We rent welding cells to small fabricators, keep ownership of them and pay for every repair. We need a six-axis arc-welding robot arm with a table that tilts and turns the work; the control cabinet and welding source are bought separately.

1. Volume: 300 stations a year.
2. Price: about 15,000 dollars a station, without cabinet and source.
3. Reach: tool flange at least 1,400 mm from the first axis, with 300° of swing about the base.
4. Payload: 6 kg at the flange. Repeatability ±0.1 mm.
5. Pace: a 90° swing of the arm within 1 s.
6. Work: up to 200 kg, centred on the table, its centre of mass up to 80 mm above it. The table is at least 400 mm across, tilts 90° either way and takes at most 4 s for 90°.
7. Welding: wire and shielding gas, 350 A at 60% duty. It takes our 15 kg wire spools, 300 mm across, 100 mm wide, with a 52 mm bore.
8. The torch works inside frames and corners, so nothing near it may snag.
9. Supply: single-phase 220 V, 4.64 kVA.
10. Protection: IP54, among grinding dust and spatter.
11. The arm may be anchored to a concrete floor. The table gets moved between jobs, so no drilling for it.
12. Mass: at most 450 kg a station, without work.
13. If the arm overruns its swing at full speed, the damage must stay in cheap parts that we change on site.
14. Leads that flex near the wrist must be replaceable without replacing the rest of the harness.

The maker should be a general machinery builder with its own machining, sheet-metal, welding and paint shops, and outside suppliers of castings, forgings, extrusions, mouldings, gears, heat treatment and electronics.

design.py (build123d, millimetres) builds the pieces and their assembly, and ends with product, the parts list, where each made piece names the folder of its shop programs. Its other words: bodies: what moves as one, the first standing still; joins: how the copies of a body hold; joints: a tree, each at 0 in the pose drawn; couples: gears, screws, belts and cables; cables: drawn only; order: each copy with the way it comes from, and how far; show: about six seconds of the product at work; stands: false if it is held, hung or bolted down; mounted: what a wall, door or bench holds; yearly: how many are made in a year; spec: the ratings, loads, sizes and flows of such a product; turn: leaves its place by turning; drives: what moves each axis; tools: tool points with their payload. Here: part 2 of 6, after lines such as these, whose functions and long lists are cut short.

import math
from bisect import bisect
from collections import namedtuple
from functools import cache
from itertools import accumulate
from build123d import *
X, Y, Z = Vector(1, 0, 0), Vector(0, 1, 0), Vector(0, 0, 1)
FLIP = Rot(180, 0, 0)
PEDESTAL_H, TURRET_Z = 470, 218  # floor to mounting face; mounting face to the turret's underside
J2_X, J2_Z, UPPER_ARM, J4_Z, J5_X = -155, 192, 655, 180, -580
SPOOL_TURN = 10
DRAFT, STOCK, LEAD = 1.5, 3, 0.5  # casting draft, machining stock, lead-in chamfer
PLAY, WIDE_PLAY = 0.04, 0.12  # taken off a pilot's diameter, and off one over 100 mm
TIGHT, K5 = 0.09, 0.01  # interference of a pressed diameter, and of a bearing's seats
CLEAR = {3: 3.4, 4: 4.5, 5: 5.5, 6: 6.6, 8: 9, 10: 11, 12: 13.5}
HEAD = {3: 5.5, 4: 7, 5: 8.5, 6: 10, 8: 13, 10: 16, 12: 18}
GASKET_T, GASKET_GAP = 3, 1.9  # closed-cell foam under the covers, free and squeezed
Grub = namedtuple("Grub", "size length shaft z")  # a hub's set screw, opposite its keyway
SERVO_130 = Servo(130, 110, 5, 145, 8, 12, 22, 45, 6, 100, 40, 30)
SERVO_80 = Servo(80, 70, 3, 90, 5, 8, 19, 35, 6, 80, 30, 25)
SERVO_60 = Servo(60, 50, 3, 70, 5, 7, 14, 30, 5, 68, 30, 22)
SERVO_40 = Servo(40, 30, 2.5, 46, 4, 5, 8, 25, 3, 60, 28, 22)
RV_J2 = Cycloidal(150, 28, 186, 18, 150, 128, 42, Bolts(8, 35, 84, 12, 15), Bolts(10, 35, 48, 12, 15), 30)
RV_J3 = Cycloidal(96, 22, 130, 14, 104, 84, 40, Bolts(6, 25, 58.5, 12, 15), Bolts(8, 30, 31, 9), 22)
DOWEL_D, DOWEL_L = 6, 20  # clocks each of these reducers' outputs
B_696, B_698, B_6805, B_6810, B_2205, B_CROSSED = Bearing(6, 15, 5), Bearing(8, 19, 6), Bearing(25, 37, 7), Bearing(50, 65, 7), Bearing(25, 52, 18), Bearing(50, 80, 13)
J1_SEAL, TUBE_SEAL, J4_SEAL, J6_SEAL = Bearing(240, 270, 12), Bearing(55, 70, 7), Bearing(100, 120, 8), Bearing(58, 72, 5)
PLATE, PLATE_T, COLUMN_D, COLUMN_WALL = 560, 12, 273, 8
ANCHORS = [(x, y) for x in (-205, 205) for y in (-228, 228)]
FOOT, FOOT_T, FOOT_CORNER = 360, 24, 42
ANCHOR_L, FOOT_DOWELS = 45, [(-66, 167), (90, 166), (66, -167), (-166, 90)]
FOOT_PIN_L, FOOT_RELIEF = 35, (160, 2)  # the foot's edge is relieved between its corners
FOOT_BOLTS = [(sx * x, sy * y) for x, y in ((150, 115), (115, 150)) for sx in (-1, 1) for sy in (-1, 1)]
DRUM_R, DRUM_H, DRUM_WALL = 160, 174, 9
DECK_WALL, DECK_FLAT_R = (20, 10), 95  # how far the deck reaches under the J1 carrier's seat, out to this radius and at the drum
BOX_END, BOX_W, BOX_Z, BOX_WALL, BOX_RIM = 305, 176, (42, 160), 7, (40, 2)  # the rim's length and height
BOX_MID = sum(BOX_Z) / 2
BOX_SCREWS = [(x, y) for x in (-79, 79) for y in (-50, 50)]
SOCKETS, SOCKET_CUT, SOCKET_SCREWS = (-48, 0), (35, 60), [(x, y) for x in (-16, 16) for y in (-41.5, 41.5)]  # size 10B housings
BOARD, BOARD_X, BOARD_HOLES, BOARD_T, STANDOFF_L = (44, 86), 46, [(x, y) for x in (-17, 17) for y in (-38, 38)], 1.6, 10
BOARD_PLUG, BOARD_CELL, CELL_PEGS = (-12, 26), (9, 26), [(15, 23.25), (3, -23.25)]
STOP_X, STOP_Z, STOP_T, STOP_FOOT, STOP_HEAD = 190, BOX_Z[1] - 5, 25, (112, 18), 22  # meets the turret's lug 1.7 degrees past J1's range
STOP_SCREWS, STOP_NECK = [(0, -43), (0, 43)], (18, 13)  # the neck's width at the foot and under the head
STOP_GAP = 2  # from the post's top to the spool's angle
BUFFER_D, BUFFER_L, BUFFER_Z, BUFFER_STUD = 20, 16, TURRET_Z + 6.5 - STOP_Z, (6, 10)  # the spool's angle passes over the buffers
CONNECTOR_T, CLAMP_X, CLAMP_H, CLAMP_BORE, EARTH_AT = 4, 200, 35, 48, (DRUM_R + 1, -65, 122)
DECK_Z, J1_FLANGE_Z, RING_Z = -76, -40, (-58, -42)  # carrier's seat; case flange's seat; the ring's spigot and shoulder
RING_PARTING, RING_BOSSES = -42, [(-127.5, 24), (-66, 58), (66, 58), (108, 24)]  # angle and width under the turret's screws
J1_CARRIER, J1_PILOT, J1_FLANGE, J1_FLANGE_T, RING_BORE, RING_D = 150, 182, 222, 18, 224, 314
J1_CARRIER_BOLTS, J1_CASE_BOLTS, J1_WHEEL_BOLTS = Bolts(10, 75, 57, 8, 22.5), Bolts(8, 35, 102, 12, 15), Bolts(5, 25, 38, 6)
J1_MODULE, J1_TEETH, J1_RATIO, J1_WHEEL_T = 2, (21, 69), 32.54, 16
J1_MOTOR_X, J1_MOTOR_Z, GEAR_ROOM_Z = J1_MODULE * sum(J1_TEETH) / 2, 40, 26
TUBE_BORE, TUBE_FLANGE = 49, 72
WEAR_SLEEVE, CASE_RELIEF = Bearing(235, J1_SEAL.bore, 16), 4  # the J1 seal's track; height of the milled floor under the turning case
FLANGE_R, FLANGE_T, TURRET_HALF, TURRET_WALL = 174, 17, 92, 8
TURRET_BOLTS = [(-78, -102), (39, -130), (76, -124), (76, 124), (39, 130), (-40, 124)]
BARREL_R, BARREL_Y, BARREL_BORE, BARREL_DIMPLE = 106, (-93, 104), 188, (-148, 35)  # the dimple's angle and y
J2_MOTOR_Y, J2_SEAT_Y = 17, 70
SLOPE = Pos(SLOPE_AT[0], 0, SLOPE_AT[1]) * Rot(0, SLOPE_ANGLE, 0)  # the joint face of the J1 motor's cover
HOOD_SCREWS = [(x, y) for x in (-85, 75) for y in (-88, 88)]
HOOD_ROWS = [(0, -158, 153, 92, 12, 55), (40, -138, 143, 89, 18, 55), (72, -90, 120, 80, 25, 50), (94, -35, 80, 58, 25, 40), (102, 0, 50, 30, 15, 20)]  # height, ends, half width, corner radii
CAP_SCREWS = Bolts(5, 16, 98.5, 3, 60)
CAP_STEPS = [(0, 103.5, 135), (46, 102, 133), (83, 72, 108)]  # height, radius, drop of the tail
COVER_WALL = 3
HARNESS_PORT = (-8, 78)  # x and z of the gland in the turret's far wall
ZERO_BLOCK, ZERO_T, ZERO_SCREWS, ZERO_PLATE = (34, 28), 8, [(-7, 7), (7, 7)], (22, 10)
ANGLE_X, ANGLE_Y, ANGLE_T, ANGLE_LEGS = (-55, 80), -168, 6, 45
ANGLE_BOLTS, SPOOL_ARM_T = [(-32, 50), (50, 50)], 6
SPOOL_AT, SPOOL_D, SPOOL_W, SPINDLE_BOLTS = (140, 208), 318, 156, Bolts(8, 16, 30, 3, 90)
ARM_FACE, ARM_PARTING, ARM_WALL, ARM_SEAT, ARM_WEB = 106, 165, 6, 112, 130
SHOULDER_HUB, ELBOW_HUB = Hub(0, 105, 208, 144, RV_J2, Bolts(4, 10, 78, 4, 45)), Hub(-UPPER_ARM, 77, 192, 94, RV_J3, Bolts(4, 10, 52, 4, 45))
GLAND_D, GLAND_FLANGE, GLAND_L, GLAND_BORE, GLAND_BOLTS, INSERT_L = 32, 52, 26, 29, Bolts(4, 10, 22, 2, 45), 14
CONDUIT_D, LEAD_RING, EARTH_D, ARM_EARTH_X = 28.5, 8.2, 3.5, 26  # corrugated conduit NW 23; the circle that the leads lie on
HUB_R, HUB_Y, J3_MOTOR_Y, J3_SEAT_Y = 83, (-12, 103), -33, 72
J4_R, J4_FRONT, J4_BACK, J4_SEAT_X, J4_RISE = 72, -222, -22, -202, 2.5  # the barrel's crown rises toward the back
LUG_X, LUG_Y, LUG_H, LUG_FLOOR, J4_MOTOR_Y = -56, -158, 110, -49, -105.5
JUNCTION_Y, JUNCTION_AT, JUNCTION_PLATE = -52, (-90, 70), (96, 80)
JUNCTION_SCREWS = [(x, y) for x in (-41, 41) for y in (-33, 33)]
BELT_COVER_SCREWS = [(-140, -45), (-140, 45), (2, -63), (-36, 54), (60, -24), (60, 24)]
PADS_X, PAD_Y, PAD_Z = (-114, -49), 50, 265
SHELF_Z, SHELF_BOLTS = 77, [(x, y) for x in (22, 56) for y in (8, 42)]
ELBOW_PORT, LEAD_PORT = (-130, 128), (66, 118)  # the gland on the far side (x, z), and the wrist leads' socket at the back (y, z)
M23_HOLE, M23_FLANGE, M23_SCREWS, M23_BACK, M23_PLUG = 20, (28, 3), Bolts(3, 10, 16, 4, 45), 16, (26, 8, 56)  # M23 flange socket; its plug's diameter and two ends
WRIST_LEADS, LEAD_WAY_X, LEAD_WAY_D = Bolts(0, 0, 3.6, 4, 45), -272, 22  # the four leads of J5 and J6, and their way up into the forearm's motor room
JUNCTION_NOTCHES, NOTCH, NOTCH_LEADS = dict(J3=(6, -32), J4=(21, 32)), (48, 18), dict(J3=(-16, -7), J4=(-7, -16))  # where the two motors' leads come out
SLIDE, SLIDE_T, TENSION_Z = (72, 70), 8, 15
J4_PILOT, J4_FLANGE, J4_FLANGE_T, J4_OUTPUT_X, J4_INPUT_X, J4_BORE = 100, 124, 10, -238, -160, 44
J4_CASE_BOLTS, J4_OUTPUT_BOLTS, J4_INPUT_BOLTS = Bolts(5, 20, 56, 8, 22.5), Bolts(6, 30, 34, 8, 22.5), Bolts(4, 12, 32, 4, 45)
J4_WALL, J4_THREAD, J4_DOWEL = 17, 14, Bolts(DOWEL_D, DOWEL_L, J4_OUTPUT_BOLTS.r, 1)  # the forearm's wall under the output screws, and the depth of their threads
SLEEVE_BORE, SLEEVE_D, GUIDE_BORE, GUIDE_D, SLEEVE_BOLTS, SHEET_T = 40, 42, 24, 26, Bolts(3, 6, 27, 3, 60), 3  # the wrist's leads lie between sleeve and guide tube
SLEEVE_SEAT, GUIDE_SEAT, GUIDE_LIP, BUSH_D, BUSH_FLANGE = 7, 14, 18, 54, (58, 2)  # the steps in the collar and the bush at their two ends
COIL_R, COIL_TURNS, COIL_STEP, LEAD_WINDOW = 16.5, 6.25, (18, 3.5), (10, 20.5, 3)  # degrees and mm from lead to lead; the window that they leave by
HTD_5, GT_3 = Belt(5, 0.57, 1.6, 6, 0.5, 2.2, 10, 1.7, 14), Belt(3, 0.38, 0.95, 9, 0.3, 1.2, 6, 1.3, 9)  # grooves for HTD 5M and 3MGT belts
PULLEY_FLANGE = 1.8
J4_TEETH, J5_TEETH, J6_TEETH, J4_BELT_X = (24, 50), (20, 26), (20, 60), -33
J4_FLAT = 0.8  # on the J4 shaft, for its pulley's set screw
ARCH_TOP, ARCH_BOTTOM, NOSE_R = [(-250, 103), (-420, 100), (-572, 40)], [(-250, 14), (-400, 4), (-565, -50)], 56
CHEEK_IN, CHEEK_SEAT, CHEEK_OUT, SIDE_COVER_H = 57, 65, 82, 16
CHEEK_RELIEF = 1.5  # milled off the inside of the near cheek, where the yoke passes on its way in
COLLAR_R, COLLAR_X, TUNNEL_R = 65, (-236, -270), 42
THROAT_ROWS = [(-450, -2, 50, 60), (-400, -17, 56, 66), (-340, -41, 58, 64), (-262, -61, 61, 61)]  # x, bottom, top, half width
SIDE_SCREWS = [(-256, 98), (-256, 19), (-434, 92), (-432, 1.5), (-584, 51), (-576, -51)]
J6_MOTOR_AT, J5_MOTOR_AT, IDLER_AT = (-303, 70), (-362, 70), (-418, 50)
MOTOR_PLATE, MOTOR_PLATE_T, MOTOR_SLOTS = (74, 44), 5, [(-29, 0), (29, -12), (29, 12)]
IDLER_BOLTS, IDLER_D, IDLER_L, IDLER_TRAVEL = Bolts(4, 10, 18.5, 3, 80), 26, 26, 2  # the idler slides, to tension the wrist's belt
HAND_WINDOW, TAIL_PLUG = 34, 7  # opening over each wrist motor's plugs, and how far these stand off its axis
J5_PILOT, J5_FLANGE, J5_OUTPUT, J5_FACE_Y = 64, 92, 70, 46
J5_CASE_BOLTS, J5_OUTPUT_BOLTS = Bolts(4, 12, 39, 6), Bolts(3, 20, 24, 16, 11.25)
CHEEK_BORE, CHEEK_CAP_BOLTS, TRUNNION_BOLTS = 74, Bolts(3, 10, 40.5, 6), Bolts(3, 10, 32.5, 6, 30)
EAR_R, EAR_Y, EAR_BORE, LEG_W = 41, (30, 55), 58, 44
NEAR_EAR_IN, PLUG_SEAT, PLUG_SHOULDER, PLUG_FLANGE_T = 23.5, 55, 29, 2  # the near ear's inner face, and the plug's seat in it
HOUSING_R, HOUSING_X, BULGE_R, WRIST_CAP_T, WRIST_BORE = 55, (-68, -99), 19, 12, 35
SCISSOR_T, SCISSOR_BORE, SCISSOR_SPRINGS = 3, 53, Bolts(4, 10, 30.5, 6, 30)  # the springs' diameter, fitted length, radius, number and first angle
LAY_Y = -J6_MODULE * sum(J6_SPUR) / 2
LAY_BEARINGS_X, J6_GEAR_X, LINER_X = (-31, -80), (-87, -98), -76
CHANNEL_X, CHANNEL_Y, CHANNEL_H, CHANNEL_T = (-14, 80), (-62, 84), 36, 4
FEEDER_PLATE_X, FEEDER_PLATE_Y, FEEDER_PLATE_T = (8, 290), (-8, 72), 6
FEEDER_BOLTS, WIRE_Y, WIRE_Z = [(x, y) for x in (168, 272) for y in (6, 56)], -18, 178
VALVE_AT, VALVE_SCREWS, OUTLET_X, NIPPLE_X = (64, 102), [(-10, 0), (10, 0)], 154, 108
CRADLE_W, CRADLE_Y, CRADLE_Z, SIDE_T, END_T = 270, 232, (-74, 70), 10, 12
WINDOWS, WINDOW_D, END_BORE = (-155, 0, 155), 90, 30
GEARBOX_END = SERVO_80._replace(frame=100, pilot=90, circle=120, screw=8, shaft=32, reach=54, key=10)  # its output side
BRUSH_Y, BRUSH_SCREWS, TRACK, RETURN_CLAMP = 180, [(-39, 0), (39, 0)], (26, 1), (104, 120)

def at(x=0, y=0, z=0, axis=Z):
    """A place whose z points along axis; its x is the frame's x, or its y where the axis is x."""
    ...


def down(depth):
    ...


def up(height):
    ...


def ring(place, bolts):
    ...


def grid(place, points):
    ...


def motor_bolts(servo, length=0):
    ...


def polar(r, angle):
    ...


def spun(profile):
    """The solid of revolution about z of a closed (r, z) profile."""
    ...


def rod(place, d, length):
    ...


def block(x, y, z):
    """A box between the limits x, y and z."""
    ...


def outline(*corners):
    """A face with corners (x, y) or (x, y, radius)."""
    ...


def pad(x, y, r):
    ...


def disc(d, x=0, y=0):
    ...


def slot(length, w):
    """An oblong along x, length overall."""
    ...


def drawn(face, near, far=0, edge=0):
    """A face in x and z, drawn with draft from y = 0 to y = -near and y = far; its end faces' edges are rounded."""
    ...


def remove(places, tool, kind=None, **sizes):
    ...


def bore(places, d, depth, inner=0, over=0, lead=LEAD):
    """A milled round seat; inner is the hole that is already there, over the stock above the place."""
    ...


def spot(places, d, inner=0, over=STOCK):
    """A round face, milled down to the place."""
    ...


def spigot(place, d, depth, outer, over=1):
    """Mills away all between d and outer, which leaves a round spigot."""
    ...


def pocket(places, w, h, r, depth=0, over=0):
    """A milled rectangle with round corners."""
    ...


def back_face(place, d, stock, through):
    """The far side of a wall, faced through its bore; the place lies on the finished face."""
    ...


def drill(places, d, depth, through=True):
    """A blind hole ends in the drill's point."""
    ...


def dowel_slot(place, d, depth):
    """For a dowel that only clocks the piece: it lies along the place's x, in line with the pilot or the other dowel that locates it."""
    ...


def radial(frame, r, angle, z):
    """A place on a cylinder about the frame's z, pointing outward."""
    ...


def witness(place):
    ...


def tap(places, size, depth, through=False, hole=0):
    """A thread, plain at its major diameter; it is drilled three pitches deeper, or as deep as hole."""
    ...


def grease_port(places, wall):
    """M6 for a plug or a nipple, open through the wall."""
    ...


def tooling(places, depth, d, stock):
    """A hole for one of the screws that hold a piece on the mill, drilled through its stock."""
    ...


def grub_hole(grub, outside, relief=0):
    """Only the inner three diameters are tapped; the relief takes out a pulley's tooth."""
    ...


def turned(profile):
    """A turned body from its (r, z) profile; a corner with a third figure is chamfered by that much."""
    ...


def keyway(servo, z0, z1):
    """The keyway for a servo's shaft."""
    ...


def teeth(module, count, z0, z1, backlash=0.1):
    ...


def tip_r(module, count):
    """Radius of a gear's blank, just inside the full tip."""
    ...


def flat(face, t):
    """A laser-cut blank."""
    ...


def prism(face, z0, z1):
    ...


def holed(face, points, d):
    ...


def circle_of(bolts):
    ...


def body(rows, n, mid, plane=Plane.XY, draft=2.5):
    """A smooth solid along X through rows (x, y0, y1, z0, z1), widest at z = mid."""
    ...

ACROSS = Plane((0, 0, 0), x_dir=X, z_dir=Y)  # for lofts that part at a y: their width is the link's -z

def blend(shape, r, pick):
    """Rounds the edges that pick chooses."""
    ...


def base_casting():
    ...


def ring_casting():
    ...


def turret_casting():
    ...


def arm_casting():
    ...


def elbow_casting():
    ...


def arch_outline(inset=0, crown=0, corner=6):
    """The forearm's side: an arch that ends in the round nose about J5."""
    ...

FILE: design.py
@cache
def forearm_casting():
    side = lambda y, face: (Plane.XZ.offset(-y) * face).outer_wire()
    with BuildPart() as skin:
        rim = arch_outline()
        add(Solid.make_loft([side(-CHEEK_OUT, rim), side(0, arch_outline(-2.5, 3.5, 8)), side(CHEEK_OUT, rim)]))
        add(body([(x, -top, -bottom, -half, half) for x, bottom, top, half in THROAT_ROWS], 2.2, 0, ACROSS))
        collar = rod(at(COLLAR_X[0] + STOCK, 0, 0, -X), 2 * COLLAR_R, COLLAR_X[0] + STOCK - COLLAR_X[1])
        add(blend(collar, 4, lambda e: e.center().X < COLLAR_X[1] + 1))
        add(drawn(pad((-399, -385), (101, 116), 3), 24, 24, 2))  # pad for a cable clamp
        for way in (-1, 1):
            floor, mouth = way * (CHEEK_SEAT + 1), way * (CHEEK_OUT + 1)
            belt_room = Solid.make_loft([side(floor, arch_outline(6.5)), side(mouth, arch_outline(5.8))], ruled=True)
            bosses = [at(x, floor - way, z, Y * way) * spun([(0, 0), (5.8, 0), (5, 20), (0, 20)]) for x, z in SIDE_SCREWS]
            add(belt_room.cut(*bosses), mode=Mode.SUBTRACT)
    with BuildPart() as rooms:
        wall = J4_OUTPUT_X - J4_WALL - 2
        gap = outline((-660, -CHEEK_IN), (-510, -CHEEK_IN, 30), (-452, -40, 10), (-452, 40, 10), (-510, CHEEK_IN, 30), (-660, CHEEK_IN))
        extrude(Pos(0, 0, -80) * gap, 210)
        add(rod(at(J5_X, CHEEK_IN - 1.5, 0, Y), J5_FLANGE + 2, 3), mode=Mode.SUBTRACT)
        add(at(0, 0, 0, X) * spun([(0, -470), (TUNNEL_R, -470), (TUNNEL_R, wall), (BUSH_D / 2 - STOCK, wall), (BUSH_D / 2 - STOCK, COLLAR_X[0] + 8), (0, COLLAR_X[0] + 8)]))
        extrude(Pos(0, 0, -80) * outline((-470, -38), (-318, -38, 30), (-318, 38, 30), (-470, 38)), 82)  # the torch cable's way out
        motors = arch_outline(4) & pad((-440, -258), (TUNNEL_R + 5, 120), 6)
        extrude(Plane.XZ.offset(CHEEK_IN - 1) * motors, 2 * CHEEK_IN - 2, dir=Y)
        for (x, z), way in ((J6_MOTOR_AT, -1), (J5_MOTOR_AT, 1)):
            extrude(Plane.XZ * pad((x - 21.5, x + 21.5), (z - 21.5, z + 21.5), 4), CHEEK_SEAT + 6, dir=Y * way)
        add(rod(at(LEAD_WAY_X, 0, 30), LEAD_WAY_D, 25))  # way for the motors' leads
        add([rod(at(J5_X, 40 * way, 0, Y * way), d - 2 * STOCK, 31) for way, d in ((1, J5_PILOT), (-1, CHEEK_BORE))])
    return skin.part, rooms.part


def housing_outline():
    """The wrist housing seen along J6, with the bulge over the pinion."""
    x = (HOUSING_R ** 2 - BULGE_R ** 2 + LAY_Y ** 2) / (2 * LAY_Y)
    y = math.sqrt(HOUSING_R ** 2 - x ** 2)
    face = Face(Wire([Edge.make_three_point_arc((x, -y), (HOUSING_R, 0), (x, y)), Edge.make_three_point_arc((x, y), (LAY_Y - BULGE_R, 0), (x, -y))]))
    return face.fillet_2d(11, face.vertices())


@cache
def yoke_casting():
    inner, outer, far = *EAR_Y, J5_FACE_Y + 1.5
    with BuildPart() as skin:
        housing = Solid.extrude(Plane.YZ.offset(HOUSING_X[1] - 5) * housing_outline(), X * 45)
        add(housing)
        extrude(outline((-120, -70), (HOUSING_X[0] + 1.2, -70), (HOUSING_X[0] + 1.2, 70), (-120, 70)), 60, both=True, taper=DRAFT, mode=Mode.INTERSECT)
        add(at(0, 0, 0, Y) * spun([(0, inner - 5), (26, inner - 5), (33, inner + 1), (35, inner + 7), (EAR_R, inner + 9), (EAR_R, far + 5), (0, far + 5)]))
        add(at(0, 0, 0, -Y) * spun([(0, NEAR_EAR_IN - 3), (33, NEAR_EAR_IN - 3), (EAR_R, inner + 3), (EAR_R, outer + 5), (0, outer + 5)]))
        for y0, y1, half in ((inner + 1, far - 0.5, LEG_W / 2), (0.5 - outer, -inner, LEG_W / 2 - 3)):
            leg = outline((y0 + 0.7, -half, 5), (y1 - 0.7, -half, 5), (y1, 0), (y1 - 0.7, half, 5), (y0 + 0.7, half, 5), (y0, 0))
            extrude(Plane.YZ.offset(HOUSING_X[0] - 8) * leg, -HOUSING_X[0] - 12, dir=X)
        plan = outline((HOUSING_X[1] - STOCK, -70), (-45, -70), (-45, -outer - 2.5), (50, -outer - 2.5), (50, -NEAR_EAR_IN), (HOUSING_X[0] + 4, -NEAR_EAR_IN), (HOUSING_X[0] + 4, inner - 2.5),
                       (50, inner - 2.5), (50, far + 2.5), (-45, far + 2.5), (-45, 70), (HOUSING_X[1] - STOCK, 70))
        extrude(plan, 60, both=True, taper=DRAFT, mode=Mode.INTERSECT)
    return skin.part, None


def cast(casting):
    skin, rooms = casting()
    add(skin)
    if rooms:
        add(rooms, mode=Mode.SUBTRACT)


# ---------------------------------------------------------------- faces that two pieces share

BOX_FACE = at(BOX_END, 0, BOX_MID, X)
CARRIER_SEAT = at(0, 0, TURRET_Z + DECK_Z)
J1_MOTOR = at(J1_MOTOR_X, 0, J1_MOTOR_Z)
J2_MOTOR, J2_SEAT, CAP_FACE = at(J2_X, J2_MOTOR_Y, J2_Z, -Y), at(J2_X, J2_SEAT_Y, J2_Z, Y), at(J2_X, BARREL_Y[0], J2_Z, -Y)
FLANGE_DOWELS = [at(x, y, 0, -Z) for x, y in ((0, -148), (0, 148), (-105, 112))]  # tooling holes
TURRET_PORT = at(HARNESS_PORT[0], TURRET_HALF - 1, HARNESS_PORT[1], Y)
TURRET_MARK = Location(Plane((J2_X - BARREL_R + 4, BARREL_Y[1] - 15, J2_Z), x_dir=Z, z_dir=-X))
ARM_MARKS = [at(hub.x, ARM_FACE + 15, 2.5 - hub.r, -Z) for hub in (SHOULDER_HUB, ELBOW_HUB)]
ELBOW_MARK, ARM_EARTH = at(5 - HUB_R, HUB_Y[1] - 6.5, 0, Y) * Rot(0, 0, 90), at(ARM_EARTH_X, ARM_WEB, 0, Y) * Rot(0, 0, 180)
J3_MOTOR, J3_SEAT = at(0, J3_MOTOR_Y, 0, -Y), at(0, J3_SEAT_Y, 0, Y)
JUNCTION = at(JUNCTION_AT[0], JUNCTION_Y, JUNCTION_AT[1], -Y)
FAR_PORT = at(ELBOW_PORT[0], HUB_Y[1] - 6, ELBOW_PORT[1], Y)
BACK_PORT = at(J4_BACK, *LEAD_PORT, X)
J4_SEAT, BELT_FACE, J4_MOTOR = at(J4_SEAT_X, 0, J4_Z, -X), at(J4_BACK, 0, J4_Z, X), at(LUG_X, J4_MOTOR_Y, J4_Z, -X)
TENSIONERS = [at(LUG_FLOOR + SLIDE_T / 2, LUG_Y + 1, J4_Z + z, -Y) for z in (-TENSION_Z, TENSION_Z)]
J6_PLATE, J5_PLATE = at(J6_MOTOR_AT[0], -CHEEK_SEAT, J6_MOTOR_AT[1], -Y), at(J5_MOTOR_AT[0], CHEEK_SEAT, J5_MOTOR_AT[1], Y)
IDLER = at(IDLER_AT[0], -CHEEK_SEAT, IDLER_AT[1], -Y)
NEAR_CHEEK, FAR_CHEEK = at(J5_X, -CHEEK_SEAT, 0, -Y), at(J5_X, CHEEK_SEAT, 0, Y)
NEAR_EAR, FAR_EAR, WRIST_FACE = at(0, -EAR_Y[1], 0, -Y), at(0, EAR_Y[0], 0, -Y), at(HOUSING_X[1], 0, 0, -X)
PLUG_STOP = at(0, -PLUG_SHOULDER, 0, -Y)
WRIST_PLUG = Location(Plane((*polar(HOUSING_R, -148), WRIST_CAP_T / 2), x_dir=Z, z_dir=(*polar(1, -148), 0)))
STOP, CLAMP, EARTH = at(STOP_X, 0, STOP_Z), at(CLAMP_X, 0, BOX_Z[0], -Z), at(*EARTH_AT, X)
J1_DRAIN, J1_FILLER = at(0, DRUM_R - 2.8, TURRET_Z + DECK_Z + 11.5, Y), at(-20, -55, J1_MOTOR_Z - 5)  # grease ports
J2_PORTS, J3_PORTS = grid(J2_MOTOR, [(0, -71.5), (0, 71.5)]), [at(43.5, -22, 0, X), at(0, -22, -43.5, -Z)]
J2_WEEP = at(J2_X, BARREL_Y[1] - 9, J2_Z + BARREL_R - 2.4)  # opens into the room before the J2 reducer's seal
SLEEVE_SCREW = at((sum(LAY_BEARINGS_X) - B_698.width) / 2, LAY_Y, 3 - LEG_W / 2, -Z)
SETTING_PIN = polar(SCISSOR_SPRINGS.r, 60)
GEAR_PORTS = [at(EAR_R, -45, 0, X), at(HOUSING_X[0] + 0.6, SETTING_PIN[0], -SETTING_PIN[1], X)]  # grease for the mitre and the spur gears
J4_GRUB = Grub(4, 6, B_6810.bore - 2 * J4_FLAT, (HTD_5.pulley + PULLEY_FLANGE) / 2)
J4_GRUB_X = J4_BELT_X + 8 - J4_GRUB.z
J4_ACCESS = at(J4_GRUB_X, 0, J4_Z + J4_R + 8.5)  # the key reaches the J4 pulley's set screw through it
BRUSH = at(0, BRUSH_Y, END_T)


def side_screws(way, lift=0):
    return [at(x, way * (CHEEK_OUT + lift), z, Y * way) for x, z in SIDE_SCREWS]


def dowel_at(face, rv):
    return face * Rot(0, 0, rv.output_bolts.start + 180) * Pos(rv.dowel_r, 0)


# ---------------------------------------------------------------- pedestal and base


def make_floor_plate():
    with BuildPart() as part:
        flat(holed(pad((-PLATE / 2, PLATE / 2), (-PLATE / 2, PLATE / 2), 2), ANCHORS, 14), PLATE_T)
    return part.part


def make_column():
    with BuildPart() as part:
        extrude(disc(COLUMN_D) - disc(COLUMN_D - 2 * COLUMN_WALL), PEDESTAL_H - 2 * PLATE_T, dir=Z)
    return part.part


def make_top_plate():
    with BuildPart() as part:
        plate = holed(pad((-FOOT / 2, FOOT / 2), (-FOOT / 2, FOOT / 2), 2), FOOT_BOLTS, CLEAR[12])
        flat(holed(plate, [(0, 0)], 200), PLATE_T)  # the opening vents the column
        drill(grid(up(PLATE_T), FOOT_DOWELS[::2]), 8, PLATE_T)
    return part.part

def make_base():
    """The deck carries the arm's peak moment of 1550 N m at under 30 MPa."""
    with BuildPart() as part:
        cast(base_casting)
        pocket(at(axis=-Z), FOOT + 12, FOOT + 12, 11, over=STOCK)
        pocket(grid(at(axis=-Z), [(-FOOT / 2, 0), (FOOT / 2, 0)]), 22, FOOT_RELIEF[0], 10.5, depth=FOOT_RELIEF[1])
        spot(at(0, 0, DRUM_H), 2 * DRUM_R + 4, inner=260)
        bore(at(0, 0, DRUM_H), J1_SEAL.outside, J1_SEAL.width + 2, inner=260)
        bore(CARRIER_SEAT * up(7), J1_PILOT + 10, 7 - CASE_RELIEF, inner=48, lead=0)
        bore(CARRIER_SEAT * up(CASE_RELIEF), J1_CARRIER, CASE_RELIEF, inner=48)
        bore(CARRIER_SEAT, TUBE_FLANGE, 4, inner=48)
        bore(CARRIER_SEAT * down(4), TUBE_BORE + 2, 17, inner=48, lead=1)
        tap(ring(CARRIER_SEAT, J1_CARRIER_BOLTS), 10, DECK_WALL[0], through=True)
        spot(grid(at(0, 0, FOOT_T), FOOT_BOLTS), 26, over=2)
        drill(grid(at(0, 0, FOOT_T), FOOT_BOLTS), CLEAR[12], FOOT_T)
        tooling(grid(at(0, 0, FOOT_T), FOOT_DOWELS), FOOT_T + STOCK, 8, 2)
        pocket(STOP * up(BOX_Z[1] - STOP_Z), STOP_T + 12, STOP_FOOT[0] + 0.4, 5.5, depth=BOX_Z[1] - STOP_Z)
        tap(grid(STOP, STOP_SCREWS), 12, 17, through=True)
        witness(radial(Pos(), DRUM_R - 3, RING_BOSSES[2][0], DRUM_H - 6))
        grease_port(J1_DRAIN, 27)
        drill(CLAMP, CLEAR[6], BOX_WALL)
        tap(EARTH, 6, 13)
        tap(grid(BOX_FACE, BOX_SCREWS), 6, 15)
    return part.part


def bush(inside, outside, length, edge=0.2):
    with BuildPart() as part:
        turned([(inside / 2, 0), (outside / 2, 0, edge), (outside / 2, length, edge), (inside / 2, length)])
    return part.part


BUFFERS = [at(way * STOP_HEAD / 2, BUFFER_Z, STOP_T / 2, X * way) for way in (-1, 1)]


def make_stop_post():
    """Its foot is let into the base, which takes the thrust. An overrun at full speed brings 300 J: the tapered neck yields at 15 kN,
    takes them up in 16 mm, and passes on 22 kN at most to the turret's lug: 235 MPa in its root's blend, where ductile iron yields at 320. A bent post is renewed."""
    (w, h), chin, top = STOP_FOOT, BUFFER_Z - BUFFER_D / 2, TURRET_Z + FLANGE_T - STOP_GAP - STOP_Z
    half = [(w / 2, 0), (w / 2, h, 2), (STOP_NECK[0] / 2, h, 6), (STOP_NECK[1] / 2, chin - 6, 6), (STOP_HEAD / 2, chin - 1, 2), (STOP_HEAD / 2, top, 2)]
    with BuildPart() as part:
        flat(outline(*half, *[(-x, *rest) for x, *rest in half[::-1]]), STOP_T)
        drill([at(y, h, STOP_T / 2, Y) for _, y in STOP_SCREWS], CLEAR[12], h)
        tap(BUFFERS[1], BUFFER_STUD[0], STOP_HEAD, through=True)
    return part.part


def make_connector_plate():
    (w, h), high, t = SOCKET_CUT, (BOX_Z[1] - BOX_Z[0]) / 2, CONNECTOR_T
    with BuildPart() as part:
        plate = pad((-BOX_W / 2, BOX_W / 2), (-high, high), 5) - [pad((x - w / 2, x + w / 2), (-h / 2, h / 2), 2) for x in SOCKETS]
        flat(holed(plate.face(), BOX_SCREWS, CLEAR[6]), t)
        tap([p for x in SOCKETS for p in grid(at(x, 0, t), SOCKET_SCREWS)], 4, t, through=True)
        drill(grid(at(BOARD_X, 0, t), BOARD_HOLES), 4.2, t)
    return part.part


def make_battery_board():
    """Keeps the six encoders' turn counts while the cabinet is off."""
    with BuildPart() as part:
        blank = pad((-BOARD[0] / 2, BOARD[0] / 2), (-BOARD[1] / 2, BOARD[1] / 2), 2)
        extrude(holed(holed(blank, BOARD_HOLES, 3.2), CELL_PEGS, 2.6), BOARD_T, dir=Z)
    return part.part


# ---------------------------------------------------------------- J1 and turret


def make_cable_tube():
    out, inside, length = TUBE_SEAL.bore / 2, TUBE_BORE / 2, GEAR_ROOM_Z + 12 - DECK_Z
    with BuildPart() as part:
        turned([(inside, 0, 1), ((TUBE_FLANGE + TIGHT) / 2, 0, LEAD), ((TUBE_FLANGE + TIGHT) / 2, 4), (out, 4), (out, length, 1), (inside, length, 1)])
    return part.part


def make_j1_ring():
    with BuildPart() as part:
        cast(ring_casting)
        spot(at(), RING_D + 10, inner=RING_BORE - 6, over=3.5)
        spigot(at(), RING_D, -RING_Z[1] + 3, RING_D + 12)
        bore(at(), RING_BORE, -J1_FLANGE_Z, inner=J1_PILOT - 8)
        bore(at(0, 0, J1_FLANGE_Z), J1_PILOT, J1_FLANGE_Z - RING_Z[0] + 2, inner=J1_PILOT - 8, lead=1)
        tap(grid(at(), TURRET_BOLTS), 10, 22)
        tap(ring(at(0, 0, J1_FLANGE_Z), J1_CASE_BOLTS), 8, J1_FLANGE_Z - RING_Z[0] + 2, through=True)
        spot(at(0, 0, RING_Z[0], -Z), J1_SEAL.bore + 10, inner=J1_PILOT - 8, over=2)
        spigot(at(0, 0, RING_Z[0], -Z), WEAR_SLEEVE.bore + TIGHT, RING_Z[1] - RING_Z[0], RING_D + 12)
        witness(radial(Pos(), RING_D / 2, RING_BOSSES[2][0], RING_Z[1] + 6))
    return part.part


def make_j1_wheel():
    tip, t = tip_r(J1_MODULE, J1_TEETH[1]), J1_WHEEL_T
    with BuildPart() as part:
        turned([(32, 0, LEAD), (tip, 0, LEAD), (tip, t, LEAD), (32, t, LEAD)])
        drill(ring(at(0, 0, t), J1_WHEEL_BOLTS), CLEAR[5], t)
        teeth(J1_MODULE, J1_TEETH[1], 0, t)
    return part.part


J1_GRUB, TURN_GRUB, MITRE_GRUB = Grub(5, 6, SERVO_130.shaft, 25), Grub(5, 6, GEARBOX_END.shaft, 31), Grub(3, 3, B_698.bore, 3.3)


def pinion(module, count, width, servo, hub, length, grub):
    tip, r = tip_r(module, count), servo.shaft / 2
    with BuildPart() as part:
        turned([(r, 0, LEAD), (tip, 0, LEAD), (tip, width, LEAD), (hub / 2, width), (hub / 2, length, LEAD), (r, length, LEAD)])
        grub_hole(grub, hub / 2)
        keyway(servo, 0, length)
        teeth(module, count, 0, width)
    return part.part


def make_j1_pinion():
    return pinion(J1_MODULE, J1_TEETH[0], J1_WHEEL_T, SERVO_130, 36, 33, J1_GRUB)


def make_turret():
    near_end, far_end, back = CAP_FACE, at(J2_X, BARREL_Y[1], J2_Z, Y), RV_J2.back + 2
    with BuildPart() as part:
        cast(turret_casting)
        spot(at(0, 0, -4, -Z), 2 * FLANGE_R + 6, inner=140, over=6)
        spigot(at(0, 0, -4, -Z), RING_BORE - WIDE_PLAY, 4, 2 * FLANGE_R + 6)
        bore(at(0, 0, -4, -Z), 150, GEAR_ROOM_Z + 4, inner=48)
        bore(at(0, 0, GEAR_ROOM_Z, -Z), TUBE_SEAL.outside, TUBE_SEAL.width, inner=48)
        bore(at(0, 0, GEAR_ROOM_Z + TUBE_SEAL.width, -Z), TUBE_SEAL.bore + 2, 11, inner=48, lead=0)
        bore(at(J1_MOTOR_X, 0, -4, -Z), 52, J1_MOTOR_Z + 4, inner=42, lead=0)
        drill(grid(at(axis=-Z), [(x, -y) for x, y in TURRET_BOLTS]), CLEAR[10], FLANGE_T + 4)
        pocket(J1_MOTOR, 132, 132, 11, over=STOCK)
        bore(J1_MOTOR, SERVO_130.pilot, SERVO_130.spigot + 1, inner=42)
        tap(ring(J1_MOTOR, motor_bolts(SERVO_130)), 8, 18)
        tap(J1_FILLER * down(J1_FILLER.position.Z - GEAR_ROOM_Z) * FLIP, 6, J1_FILLER.position.Z - GEAR_ROOM_Z, through=True)
        spot(near_end, 2 * BARREL_R + 2, inner=BARREL_BORE - 4)
        spot(J2_MOTOR, 170, inner=100)
        tap(ring(J2_MOTOR, motor_bolts(SERVO_130)), 8, 15)
        grease_port(J2_PORTS, J2_SEAT_Y - back - J2_MOTOR_Y)
        tap(ring(near_end, CAP_SCREWS), 5, 15)
        for way in (-1, 1):  # seats on the flange for its screws and the spool's angle
            pocket(at(0, way * 107, FLANGE_T + 11, Y * way), 310, 22, 10.5, over=FLANGE_R - 107)
        pocket(at(TURRET_BOLTS[0][0], -TURRET_HALF - 1, FLANGE_T + 11, -Y), 42, 22, 10.5, over=14)
        spot(far_end, 2 * BARREL_R + 2, inner=176)
        bore(far_end, RV_J2.flange + 1, BARREL_Y[1] - J2_SEAT_Y, inner=140)
        bore(J2_SEAT, RV_J2.pilot, back, inner=100, lead=1)
        bore(J2_SEAT * down(back), SERVO_130.pilot, J2_SEAT_Y - back - J2_MOTOR_Y + 1, inner=100)
        tap(ring(J2_SEAT, RV_J2.case_bolts), 8, 20)
        tap(J2_WEEP, 6, 11, through=True)
        witness(radial(at(J2_X, 0, J2_Z, Y), BARREL_R - 0.9, *BARREL_DIMPLE))
        pocket(at(TURRET_MARK.position.X - 11, BARREL_Y[1], J2_Z, Y), 22, 66, 10.5, depth=ZERO_BLOCK[1] + 3)
        tap(grid(TURRET_MARK, ZERO_SCREWS), 3, 9, through=True)
        spot(TURRET_PORT, GLAND_FLANGE + 2, over=1)
        tap(ring(TURRET_PORT, GLAND_BOLTS), 4, TURRET_WALL - 1, through=True)
        bore(TURRET_PORT, GLAND_D, TURRET_WALL + 1)
        tap(grid(SLOPE, HOOD_SCREWS), 4, 12)
        drill(FLANGE_DOWELS, 8, FLANGE_T + 5)
    return part.part


def shell(outer, room, wells, well_d, seat, hole):
    """Skin and room of a moulded cover, open at z = 0; each screw sits at the bottom of a well that opens outward."""
    def well(d, z0, grow):
        foot = [up(z) * Pos(10, 0) * slot(20 + w, w) for z, w in ((z0, d), (110, d + grow))]
        return Solid.make_loft([f.outer_wire() for f in foot], ruled=True)

    skin = outer.cut(*[p * well(well_d, seat, 4) for p in wells]).cut(*[rod(p * down(1), hole, seat + 2) for p in wells])
    return skin, room.cut(*[p * well(well_d + 2 * COVER_WALL - 1, -2, 4) for p in wells])


def moulded(cover):
    with BuildPart() as part:
        cast(cover)
    return part.part


def gasket(outer, inner, holes, size):
    with BuildPart() as part:
        flat(holed((outer - holed(inner, holes, 3 * size)).face(), holes, CLEAR[size]), GASKET_T)
    return part.part


def cap_outline(r, drop):
    tail = Wire.make_polygon([polar(r, 272), (0.38 * r, -drop), (r, -drop), (r, 0)], close=False)
    face = Face(Wire([Edge.make_three_point_arc((r, 0), (-r, 0), polar(r, 272)), *tail.edges()]))
    for corner in ((0.38 * r, -drop), (r, -drop), polar(r, 272)):
        face = face.fillet_2d(16, [face.vertices().sort_by_distance((*corner, 0))[0]])
    return face


def make_cap_gasket():
    _, r, drop = CAP_STEPS[0]
    return gasket(cap_outline(r, drop), disc(BARREL_BORE), circle_of(CAP_SCREWS), CAP_SCREWS.size)


@cache
def cap_shell():
    step = lambda z, r, drop: (up(z) * cap_outline(r, drop)).outer_wire()
    w = COVER_WALL
    outer = Solid.make_loft([step(*s) for s in CAP_STEPS], ruled=True)
    outer = outer.fillet(3, outer.faces().sort_by(Axis.Z)[-1].edges())
    room = Solid.make_loft([step(z - dz, r - dr, drop - dr) for (z, r, drop), dz, dr in zip(CAP_STEPS, (1, 1, w), (w, w, w / 2))], ruled=True)
    return shell(outer, room, ring(Pos(), CAP_SCREWS)[:2] + [Rot(0, 0, 300) * Pos(CAP_SCREWS.r, 0)], 10.5, 4, CLEAR[5])


def make_shoulder_cap():
    return moulded(cap_shell)


def hood_outline(z, x0, x1, half, front, back, inset=0, drop=0):
    x0, x1, half = x0 + inset, x1 - inset, half - inset
    return up(z - drop) * outline((x0, -half, front - inset), (x1, -half, back - inset), (x1, half, back - inset), (x0, half, front - inset))


def make_hood_gasket():
    return gasket(hood_outline(*HOOD_ROWS[0]), hood_outline(*HOOD_ROWS[0], TURRET_WALL), HOOD_SCREWS, 4)


@cache
def hood_shell():
    level = lambda *row: hood_outline(*row).outer_wire()
    outer = Solid.make_loft([level(*row) for row in HOOD_ROWS])
    room = Solid.make_loft([level(*row, inset, drop) for row, inset, drop in zip(HOOD_ROWS, (3, 2.9, 2.5, 1.5, 0.6), (0.5, 0.8, 1.7, 2.6, 3))])
    return shell(outer, room, [Pos(x, y) * Rot(0, 0, math.copysign(90, y)) for x, y in HOOD_SCREWS], 9, 4, CLEAR[4])


def make_motor_hood():
    return moulded(hood_shell)


def make_zero_block():
    with BuildPart() as part:
        flat(pad((-ZERO_BLOCK[0] / 2, ZERO_BLOCK[0] / 2), (-ZERO_BLOCK[1] / 2, ZERO_BLOCK[1] / 2), 2), ZERO_T)
        drill(grid(up(ZERO_T), ZERO_SCREWS), CLEAR[3], ZERO_T)
    return part.part


ZERO_TICK = ((0, 3), (0, 11))


def make_zero_plate():
    (w, h), y = ZERO_PLATE, ZERO_SCREWS[0][1]
    with BuildPart() as part:
        flat(holed(pad((-w / 2, w / 2), (y - h / 2, y + h / 2), 1), ZERO_SCREWS, CLEAR[3]), 1)
        remove(up(0.7), block((-0.08, 0.08), (ZERO_TICK[0][1], ZERO_TICK[1][1]), (0, 1)))
    return part.part


def make_spool_angle():
    """Drawn in the bracket's frame, from its heel."""
    leg, t = ANGLE_LEGS, ANGLE_T
    to_bracket = Pos(0, -ANGLE_Y, 0) * Rot(0, 0, -SPOOL_TURN)
    with BuildPart() as part:
        extrude(Plane.YZ.offset(ANGLE_X[0]) * outline((0, 0), (leg, 0), (leg, t), (t, t), (t, leg), (0, leg)), ANGLE_X[1] - ANGLE_X[0], dir=X)
        drill([at(*(to_bracket * Pos(x, y, t)).position) for x, y in TURRET_BOLTS[1:3]], CLEAR[10], t)
        drill([at(x, 0, z - FLANGE_T, -Y) for x, z in ANGLE_BOLTS], CLEAR[8], t)
    return part.part


def make_spool_arm():
    x, z = SPOOL_AT
    with BuildPart() as part:
        plate = outline((-52, 26, 3), (85, 26, 10), (x + 68, z, 40), (x + 20, z + 62, 40), (x - 45, z + 35, 30), (50, 126, 20), (-52, 122, 3))
        plate = holed(plate, [*ANGLE_BOLTS, *[(x + u, z + v) for u, v in circle_of(SPINDLE_BOLTS)]], CLEAR[8])
        flat(holed(plate, [(-32, 98)], 13), SPOOL_ARM_T)
    return part.part


# ---------------------------------------------------------------- upper arm


def make_upper_arm():
    with BuildPart() as part:
        cast(arm_casting)
        for hub, mark in zip((SHOULDER_HUB, ELBOW_HUB), ARM_MARKS):
            face, back, web = at(hub.x, ARM_FACE, 0, -Y), at(hub.x, hub.back, 0, Y), at(hub.x, ARM_WEB, 0, Y)
            bolts = hub.reducer.output_bolts
            spot(face, 2 * hub.r + 4)
            bore(face, hub.reducer.carrier, ARM_SEAT - ARM_FACE)
            bore(face * down(ARM_SEAT - ARM_FACE), END_BORE + 1, 5, lead=0)
            pocket(at(hub.x, ARM_FACE, mark.position.Z - 11, -Y), 62, 22, 10.5, depth=ZERO_BLOCK[1] + 3)
            tap(grid(mark, ZERO_SCREWS), 3, 8)
            spot(back, 2 * hub.r - 30, inner=hub.pocket - 4)
            spot(web, hub.pocket - 4)
            drill(ring(web, bolts), CLEAR[bolts.size], ARM_WEB - ARM_SEAT)
            dowel_slot(dowel_at(at(hub.x, ARM_SEAT, 0, Y), hub.reducer) * FLIP, DOWEL_D, DOWEL_L / 2)
            tap(ring(back, hub.lid_bolts), 4, 9)
        tap(ARM_EARTH, 6, 12)
    return part.part


def hub_lid(hub):
    """Closes a hub's pocket and takes the harness on the joint's axis."""
    with BuildPart() as part:
        flat(holed(holed(disc(2 * hub.r - 40), circle_of(hub.lid_bolts), CLEAR[4]), [(0, 0)], GLAND_D), SHEET_T)
        tap(ring(up(SHEET_T), GLAND_BOLTS), 4, SHEET_T, through=True)
    return part.part


def make_shoulder_lid():
    return hub_lid(SHOULDER_HUB)


def make_elbow_lid():
    return hub_lid(ELBOW_HUB)


# ---------------------------------------------------------------- elbow and J4


def make_elbow():
    hub_face, front, floor = at(0, HUB_Y[1], 0, Y), at(J4_FRONT, 0, J4_Z, -X), at(LUG_FLOOR, 0, J4_Z, X)
    with BuildPart() as part:
        cast(elbow_casting)
        spot(hub_face, 2 * HUB_R - 12, inner=120)
        bore(hub_face, RV_J3.flange + 1, HUB_Y[1] - J3_SEAT_Y, inner=86)
        bore(J3_SEAT, RV_J3.pilot, RV_J3.back + 2, inner=86, lead=1)
        tap(ring(J3_SEAT, RV_J3.case_bolts), 6, 14)
        spot(ELBOW_MARK * Pos(0, ZERO_SCREWS[0][1] + 4), 29, over=1.5)
        tap(grid(ELBOW_MARK, ZERO_SCREWS), 3, 8, through=True)
        spot(FAR_PORT, GLAND_FLANGE + 2, over=1)
        tap(ring(FAR_PORT, GLAND_BOLTS), 4, 7, through=True)
        bore(FAR_PORT, GLAND_D, 9)
        pocket(J3_MOTOR, 82, 82, 7, over=J3_MOTOR_Y - JUNCTION_Y + 2)
        bore(J3_MOTOR, SERVO_80.pilot, 30, inner=60)
        tap(ring(J3_MOTOR, motor_bolts(SERVO_80)), 5, 14)
        tap(J3_PORTS, 6, 9, through=True)
        pocket(JUNCTION, JUNCTION_PLATE[0] + 8, JUNCTION_PLATE[1] + 6, 10.5, over=1)
        tap(grid(JUNCTION, JUNCTION_SCREWS), 4, 9)
        pocket(at(LUG_X - 11, -J4_R - 1.5, J4_Z, -Y), 22, LUG_H + 26, 10.5, over=-LUG_Y - J4_R)  # the J4 motor's seat
        spot(TENSIONERS, 10, over=1)
        drill(TENSIONERS, CLEAR[4], 10)
        spot(front, 2 * J4_R + 4, inner=115)
        bore(front, J4_FLANGE + 1, J4_SEAT_X - J4_FRONT, inner=90)
        bore(J4_SEAT, J4_PILOT, 24, inner=90, lead=1)
        tap(ring(J4_SEAT, J4_CASE_BOLTS), 5, 13)
        pocket(BELT_FACE * Pos(-30, 0), 270, 154, 11, over=STOCK)
        pocket(floor * Pos(J4_MOTOR_Y, 0), SLIDE[0] + 12, SLIDE[1] + 6, 7, over=2)
        spot(floor, 88, inner=50, over=2)
        bore(floor, B_6810.outside - 2 * K5, B_6810.width, inner=50)
        bore(floor * down(B_6810.width), 60, 5, inner=50, lead=0)
        bore(floor * Pos(J4_MOTOR_Y, 0), SERVO_60.pilot + 4, LUG_FLOOR - LUG_X + 1, lead=0)  # wide, so that the motor can slide
        drill(ring(floor * Pos(J4_MOTOR_Y, 0), motor_bolts(SERVO_60)), 8, LUG_FLOOR - LUG_X + 1)
        tap(grid(BELT_FACE, BELT_COVER_SCREWS), 4, 9)
        bore(BACK_PORT, M23_HOLE, 12)
        tap(ring(BACK_PORT, M23_SCREWS), M23_SCREWS.size, 10, through=True)
        grease_port(J4_ACCESS, 15)
        witness(radial(at(0, 0, J4_Z, X), J4_R + 0.5, 65, J4_FRONT + 8))
        tap([at(x, y, PAD_Z + 0.3) for x in PADS_X for y in (-PAD_Y, PAD_Y)], 6, 10)
        tap(grid(at(0, 0, SHELF_Z), SHELF_BOLTS), 8, 18, through=True)
    return part.part


NOTCHES = {axis: Pos(x, y) * Rot(0, 0, math.copysign(90, y)) for axis, (x, y) in JUNCTION_NOTCHES.items()}


def make_junction_plate():
    w, h = JUNCTION_PLATE[0] / 2, JUNCTION_PLATE[1] / 2
    with BuildPart() as part:
        notches = [place * slot(*NOTCH) for place in NOTCHES.values()]
        flat(holed((pad((-w, w), (-h, h), 3) - notches).face(), JUNCTION_SCREWS, CLEAR[4]), 2)
    return part.part


def make_belt_cover():
    with BuildPart() as part:
        plate = (disc(2 * J4_R - 2) + pad((LUG_Y + 4, 0), (-LUG_H / 2 + 4, LUG_H / 2 - 4), 9)).face()
        flat(holed(holed(plate, BELT_COVER_SCREWS, CLEAR[4]), [(0, 0)], SLEEVE_D + 1), SHEET_T)
        tap(ring(up(SHEET_T), SLEEVE_BOLTS), 3, SHEET_T, through=True)
    return part.part


def make_slide_plate():
    """The J4 motor's nut plate; two screws in its edge draw the belt tight."""
    w, h = SLIDE[0] / 2, SLIDE[1] / 2
    with BuildPart() as part:
        flat(holed(pad((-w, w), (-h, h), 5), [(0, 0)], SERVO_60.pilot - 4), SLIDE_T)
        tap(ring(up(SLIDE_T), motor_bolts(SERVO_60)), 5, SLIDE_T, through=True)
        tap([at(-w, y, SLIDE_T / 2, -X) for y in (-TENSION_Z, TENSION_Z)], 4, 13)
    return part.part


def make_j4_shaft():
    inside, seat, shoulder, end = J4_BORE / 2, (B_6810.bore + K5) / 2, LUG_FLOOR - B_6810.width - J4_INPUT_X, J4_BACK - 3 - J4_INPUT_X
    with BuildPart() as part:
        turned([(24, 0, 0.3), (37, 0, LEAD), (37, 6, LEAD), (27, 6), (27, shoulder), (seat, shoulder), (seat, end, LEAD), (inside, end, LEAD), (inside, 2.5), (24, 2.5)])
        drill(ring(up(6), J4_INPUT_BOLTS), CLEAR[4], 6)
        pocket(at(0, J4_GRUB.shaft / 2, J4_GRUB_X - J4_INPUT_X, Y), 26, 7, 3.2, over=J4_FLAT + 0.2)
    return part.part


def make_seal_ring():
    seat, pilot = J4_SEAL.outside / 2, (J4_FLANGE + 1 + TIGHT) / 2
    with BuildPart() as part:
        turned([(seat, -4, LEAD), (pilot, -4, LEAD), (pilot, 0), (J4_R + 1, 0, LEAD), (J4_R + 1, 12, 1.5), (52, 12, LEAD), (52, J4_SEAL.width), (seat, J4_SEAL.width)])
    return part.part


SLEEVE_L, GUIDE_L = (J4_BACK + SHEET_T - J4_OUTPUT_X + 2 * seat - 1 for seat in (SLEEVE_SEAT, GUIDE_SEAT))  # 1 short of the bush's shoulders


def make_cable_sleeve():
    with BuildPart() as part:
        extrude(disc(SLEEVE_D) - disc(SLEEVE_BORE), SLEEVE_L, dir=Z)
    return part.part

def make_guide_tube():
    """Carries the torch cable through J4, and parts it from the wrist's leads, which are coiled round the tube."""
    with BuildPart() as part:
        extrude(disc(GUIDE_D) - disc(GUIDE_BORE), GUIDE_L, dir=Z)
    return part.part


def tube_seats(play):
    """The bore that holds the ends of sleeve and guide tube, from its flared mouth inward."""
    sleeve, guide, mouth = (SLEEVE_D + play) / 2, (GUIDE_D + play) / 2, GUIDE_BORE / 2
    return [(mouth, GUIDE_LIP, 1.5), (mouth, GUIDE_SEAT), (guide, GUIDE_SEAT), (guide, SLEEVE_SEAT, 1), (sleeve, SLEEVE_SEAT), (sleeve, 0, LEAD)]


def lead_window():
    """Open toward the bore, so that the leads go in with their plugs on; the guide tube then shuts it."""
    w, h, r = LEAD_WINDOW
    pocket(at(SLEEVE_BORE / 2 - 1 - w / 2, 0, GUIDE_LIP), w, h, r, depth=GUIDE_LIP - SLEEVE_SEAT + 0.3)


def make_sleeve_collar():
    with BuildPart() as part:
        turned([*tube_seats(-TIGHT), (31, 0, LEAD), (31, 3, LEAD), (23.5, 3), (23.5, GUIDE_LIP, LEAD)])
        lead_window()
        drill(ring(up(3), SLEEVE_BOLTS), CLEAR[3], 3)
    return part.part


def make_sleeve_bush():
    """Turns with the forearm on the two tubes, and carries the coil's front end round; the J4 reducer traps its flange."""
    r, (flange, t) = (BUSH_D + TIGHT) / 2, BUSH_FLANGE
    with BuildPart() as part:
        turned([*tube_seats(0.3), (flange / 2 - 0.2, 0), (flange / 2 - 0.2, t), (r, t), (r, GUIDE_LIP, 1)])
        lead_window()
    return part.part


def pulley_r(belt, count):
    return belt.pitch * count / (2 * math.pi) - belt.line


def pulley_grub(belt, shaft):
    return Grub(*(4, 6) if belt is HTD_5 else (3, 3), shaft, (belt.pulley + PULLEY_FLANGE) / 2)


def groove_outline(belt, r):
    """A belt tooth's groove on +x, from tip to tip: a round root, flanks that open outward, and rounded tips."""
    along, across, tips = Vector(polar(1, belt.flank)), Vector(polar(1, belt.flank + 90)), r + 0.02
    foot = X * (r - belt.depth + belt.root) + across * belt.root
    beside = foot + across * belt.tip
    rise = math.sqrt((tips - belt.tip) ** 2 - beside.dot(across) ** 2) - beside.dot(along)
    top, tip = foot + along * rise, (beside + along * rise).normalized() * tips
    side = [Edge.make_line(foot, top), Edge.make_tangent_arc(top, along, tip)]
    return [*(e.reversed() for e in side[::-1]), Edge.make_three_point_arc(foot, X * (r - belt.depth), (foot.X, -foot.Y)), *(e.mirror(Plane.XZ) for e in side)]


def pulley(belt, count, shaft, servo=None, grub=None, windows=None):
    """A timing pulley with one flange; the two flanges of a drive face each other."""
    r, w = pulley_r(belt, count), belt.pulley
    with BuildPart() as part:
        turned([(shaft / 2, 0, 0.3), (r + belt.back, 0, 0.2), (r + belt.back, PULLEY_FLANGE), (r, PULLEY_FLANGE), (r, w, 0.2), (shaft / 2, w, 0.3)])
        grub_hole(grub or pulley_grub(belt, shaft), r, belt.depth + 0.2)
        if windows:
            drill(ring(up(w), windows), HEAD[windows.size] + 3, w)
        edges = groove_outline(belt, r)
        first, last = edges[0] @ 0, edges[-1] @ 1
        groove = prism(Face(Wire([*edges, *Wire.make_polygon([last, last + X, first + X, first], close=False).edges()])), PULLEY_FLANGE, w + 1)
        remove([Rot(0, 0, 360 * (k + 0.5) / count) for k in range(count)], groove, "grooves", r=r, belt=belt, count=count)
        if servo:
            keyway(servo, 0, w)
    return part.part


def make_j4_motor_pulley():
    return pulley(HTD_5, J4_TEETH[0], SERVO_60.shaft, SERVO_60)


def make_j4_pulley():
    return pulley(HTD_5, J4_TEETH[1], B_6810.bore, grub=J4_GRUB)


def make_small_pulley():
    return pulley(GT_3, J6_TEETH[0], SERVO_40.shaft, SERVO_40)


def make_j5_pulley():
    return pulley(GT_3, J5_TEETH[1], SERVO_40.shaft, SERVO_40)


def make_large_pulley():
    """The idler's screws are tightened through its three holes, with the belts on."""
    return pulley(GT_3, J6_TEETH[1], SERVO_40.shaft, SERVO_40, windows=IDLER_BOLTS._replace(start=0))


CHANNEL_BEND = 5  # inner radius


def make_feeder_channel():
    """Drawn in the elbow's frame, from the shelf up."""
    (y0, y1), t, r = CHANNEL_Y, CHANNEL_T, CHANNEL_BEND
    with BuildPart() as part:
        profile = outline((y0, CHANNEL_H), (y0, 0, r + t), (y1, 0, r + t), (y1, CHANNEL_H), (y1 - t, CHANNEL_H), (y1 - t, t, r), (y0 + t, t, r), (y0 + t, CHANNEL_H))
        extrude(Plane.YZ.offset(CHANNEL_X[0]) * profile, CHANNEL_X[1] - CHANNEL_X[0], dir=X)
        remove(grid(down(1), SHELF_BOLTS), rod(Pos(), CLEAR[8], t + 2))
        valve = at(VALVE_AT[0], y0, VALVE_AT[1] - SHELF_Z, -Y)
        drill(grid(valve, VALVE_SCREWS), CLEAR[4], t)
        drill(valve, 10, t)  # for the gas hose
    return part.part


def make_feeder_plate():
    with BuildPart() as part:
        flat(holed(holed(pad(FEEDER_PLATE_X, FEEDER_PLATE_Y, 3), SHELF_BOLTS, CLEAR[8]), FEEDER_BOLTS, CLEAR[6]), FEEDER_PLATE_T)
    return part.part


# ---------------------------------------------------------------- forearm and J5


def make_forearm():
    back, seat, cored = at(COLLAR_X[0], 0, 0, X), at(J4_OUTPUT_X, 0, 0, X), BUSH_D - 2 * STOCK - 1
    with BuildPart() as part:
        cast(forearm_casting)
        spot(back, 2 * COLLAR_R + 4, inner=cored)
        bore(back, J4_PILOT, COLLAR_X[0] - J4_OUTPUT_X, inner=cored)
        bore(seat, *BUSH_FLANGE, inner=cored, lead=0)
        bore(seat * down(BUSH_FLANGE[1]), BUSH_D, J4_WALL + 1, inner=cored)
        back_face(seat * down(J4_WALL), 2 * TUNNEL_R - 2, STOCK, BUSH_D)  # seat of the output screws' washers
        drill(ring(seat, J4_OUTPUT_BOLTS), CLEAR[6], J4_WALL + 2)
        dowel_slot(ring(seat, J4_DOWEL)[0], DOWEL_D, DOWEL_L / 2)
        for way, plate, cheek in ((-1, J6_PLATE, NEAR_CHEEK), (1, J5_PLATE, FAR_CHEEK)):
            pocket(plate, MOTOR_PLATE[0] + 4, MOTOR_PLATE[1] + 1, 4.5, over=1)
            tap(grid(plate, MOTOR_SLOTS), 4, CHEEK_SEAT - CHEEK_IN + 1, through=True)
            spot(cheek, 89, inner=56, over=1)
            tap(side_screws(way), 4, 10)
        for (x, z), way in ((J6_MOTOR_AT, 1), (J5_MOTOR_AT, -1)):
            pocket(at(x, way * CHEEK_SEAT, z, Y * way), HAND_WINDOW, HAND_WINDOW, 7, depth=CHEEK_SEAT - CHEEK_IN + 1.5, over=1)
        witness(radial(at(axis=X), COLLAR_R, 65, COLLAR_X[0] - 7))
        witness(at(J5_X, CHEEK_IN + 4, -NOSE_R - 1.3, -Z))
        spot(IDLER, 51, over=1)
        bore(IDLER, IDLER_D + IDLER_TRAVEL, IDLER_L + 2)
        bore(IDLER * down(IDLER_L + 2), 12, 5, lead=0)  # room for the shaft's end screw
        tap(ring(IDLER, IDLER_BOLTS)[:1], 4, 9, through=True)
        tap(ring(IDLER, IDLER_BOLTS)[1:], 4, 9)
        bore(NEAR_CHEEK, CHEEK_BORE, CHEEK_SEAT - CHEEK_IN + 1, inner=66)
        tap(ring(NEAR_CHEEK, CHEEK_CAP_BOLTS), 3, CHEEK_SEAT - CHEEK_IN, through=True)
        back_face(NEAR_CHEEK * down(CHEEK_SEAT - CHEEK_IN - CHEEK_RELIEF), 2 * NOSE_R + 8, CHEEK_RELIEF + 1, CHEEK_BORE)
        bore(FAR_CHEEK, J5_PILOT, CHEEK_SEAT - CHEEK_IN + 2, inner=56)
        drill(ring(FAR_CHEEK, J5_CASE_BOLTS), CLEAR[4], CHEEK_SEAT - CHEEK_IN + 2)
        back_face(FAR_CHEEK * down(CHEEK_SEAT - CHEEK_IN), J5_FLANGE + 4, 2, J5_PILOT)
        tap([at(-392, y, 115.6) for y in (-14, 14)], 5, 8)
    return part.part
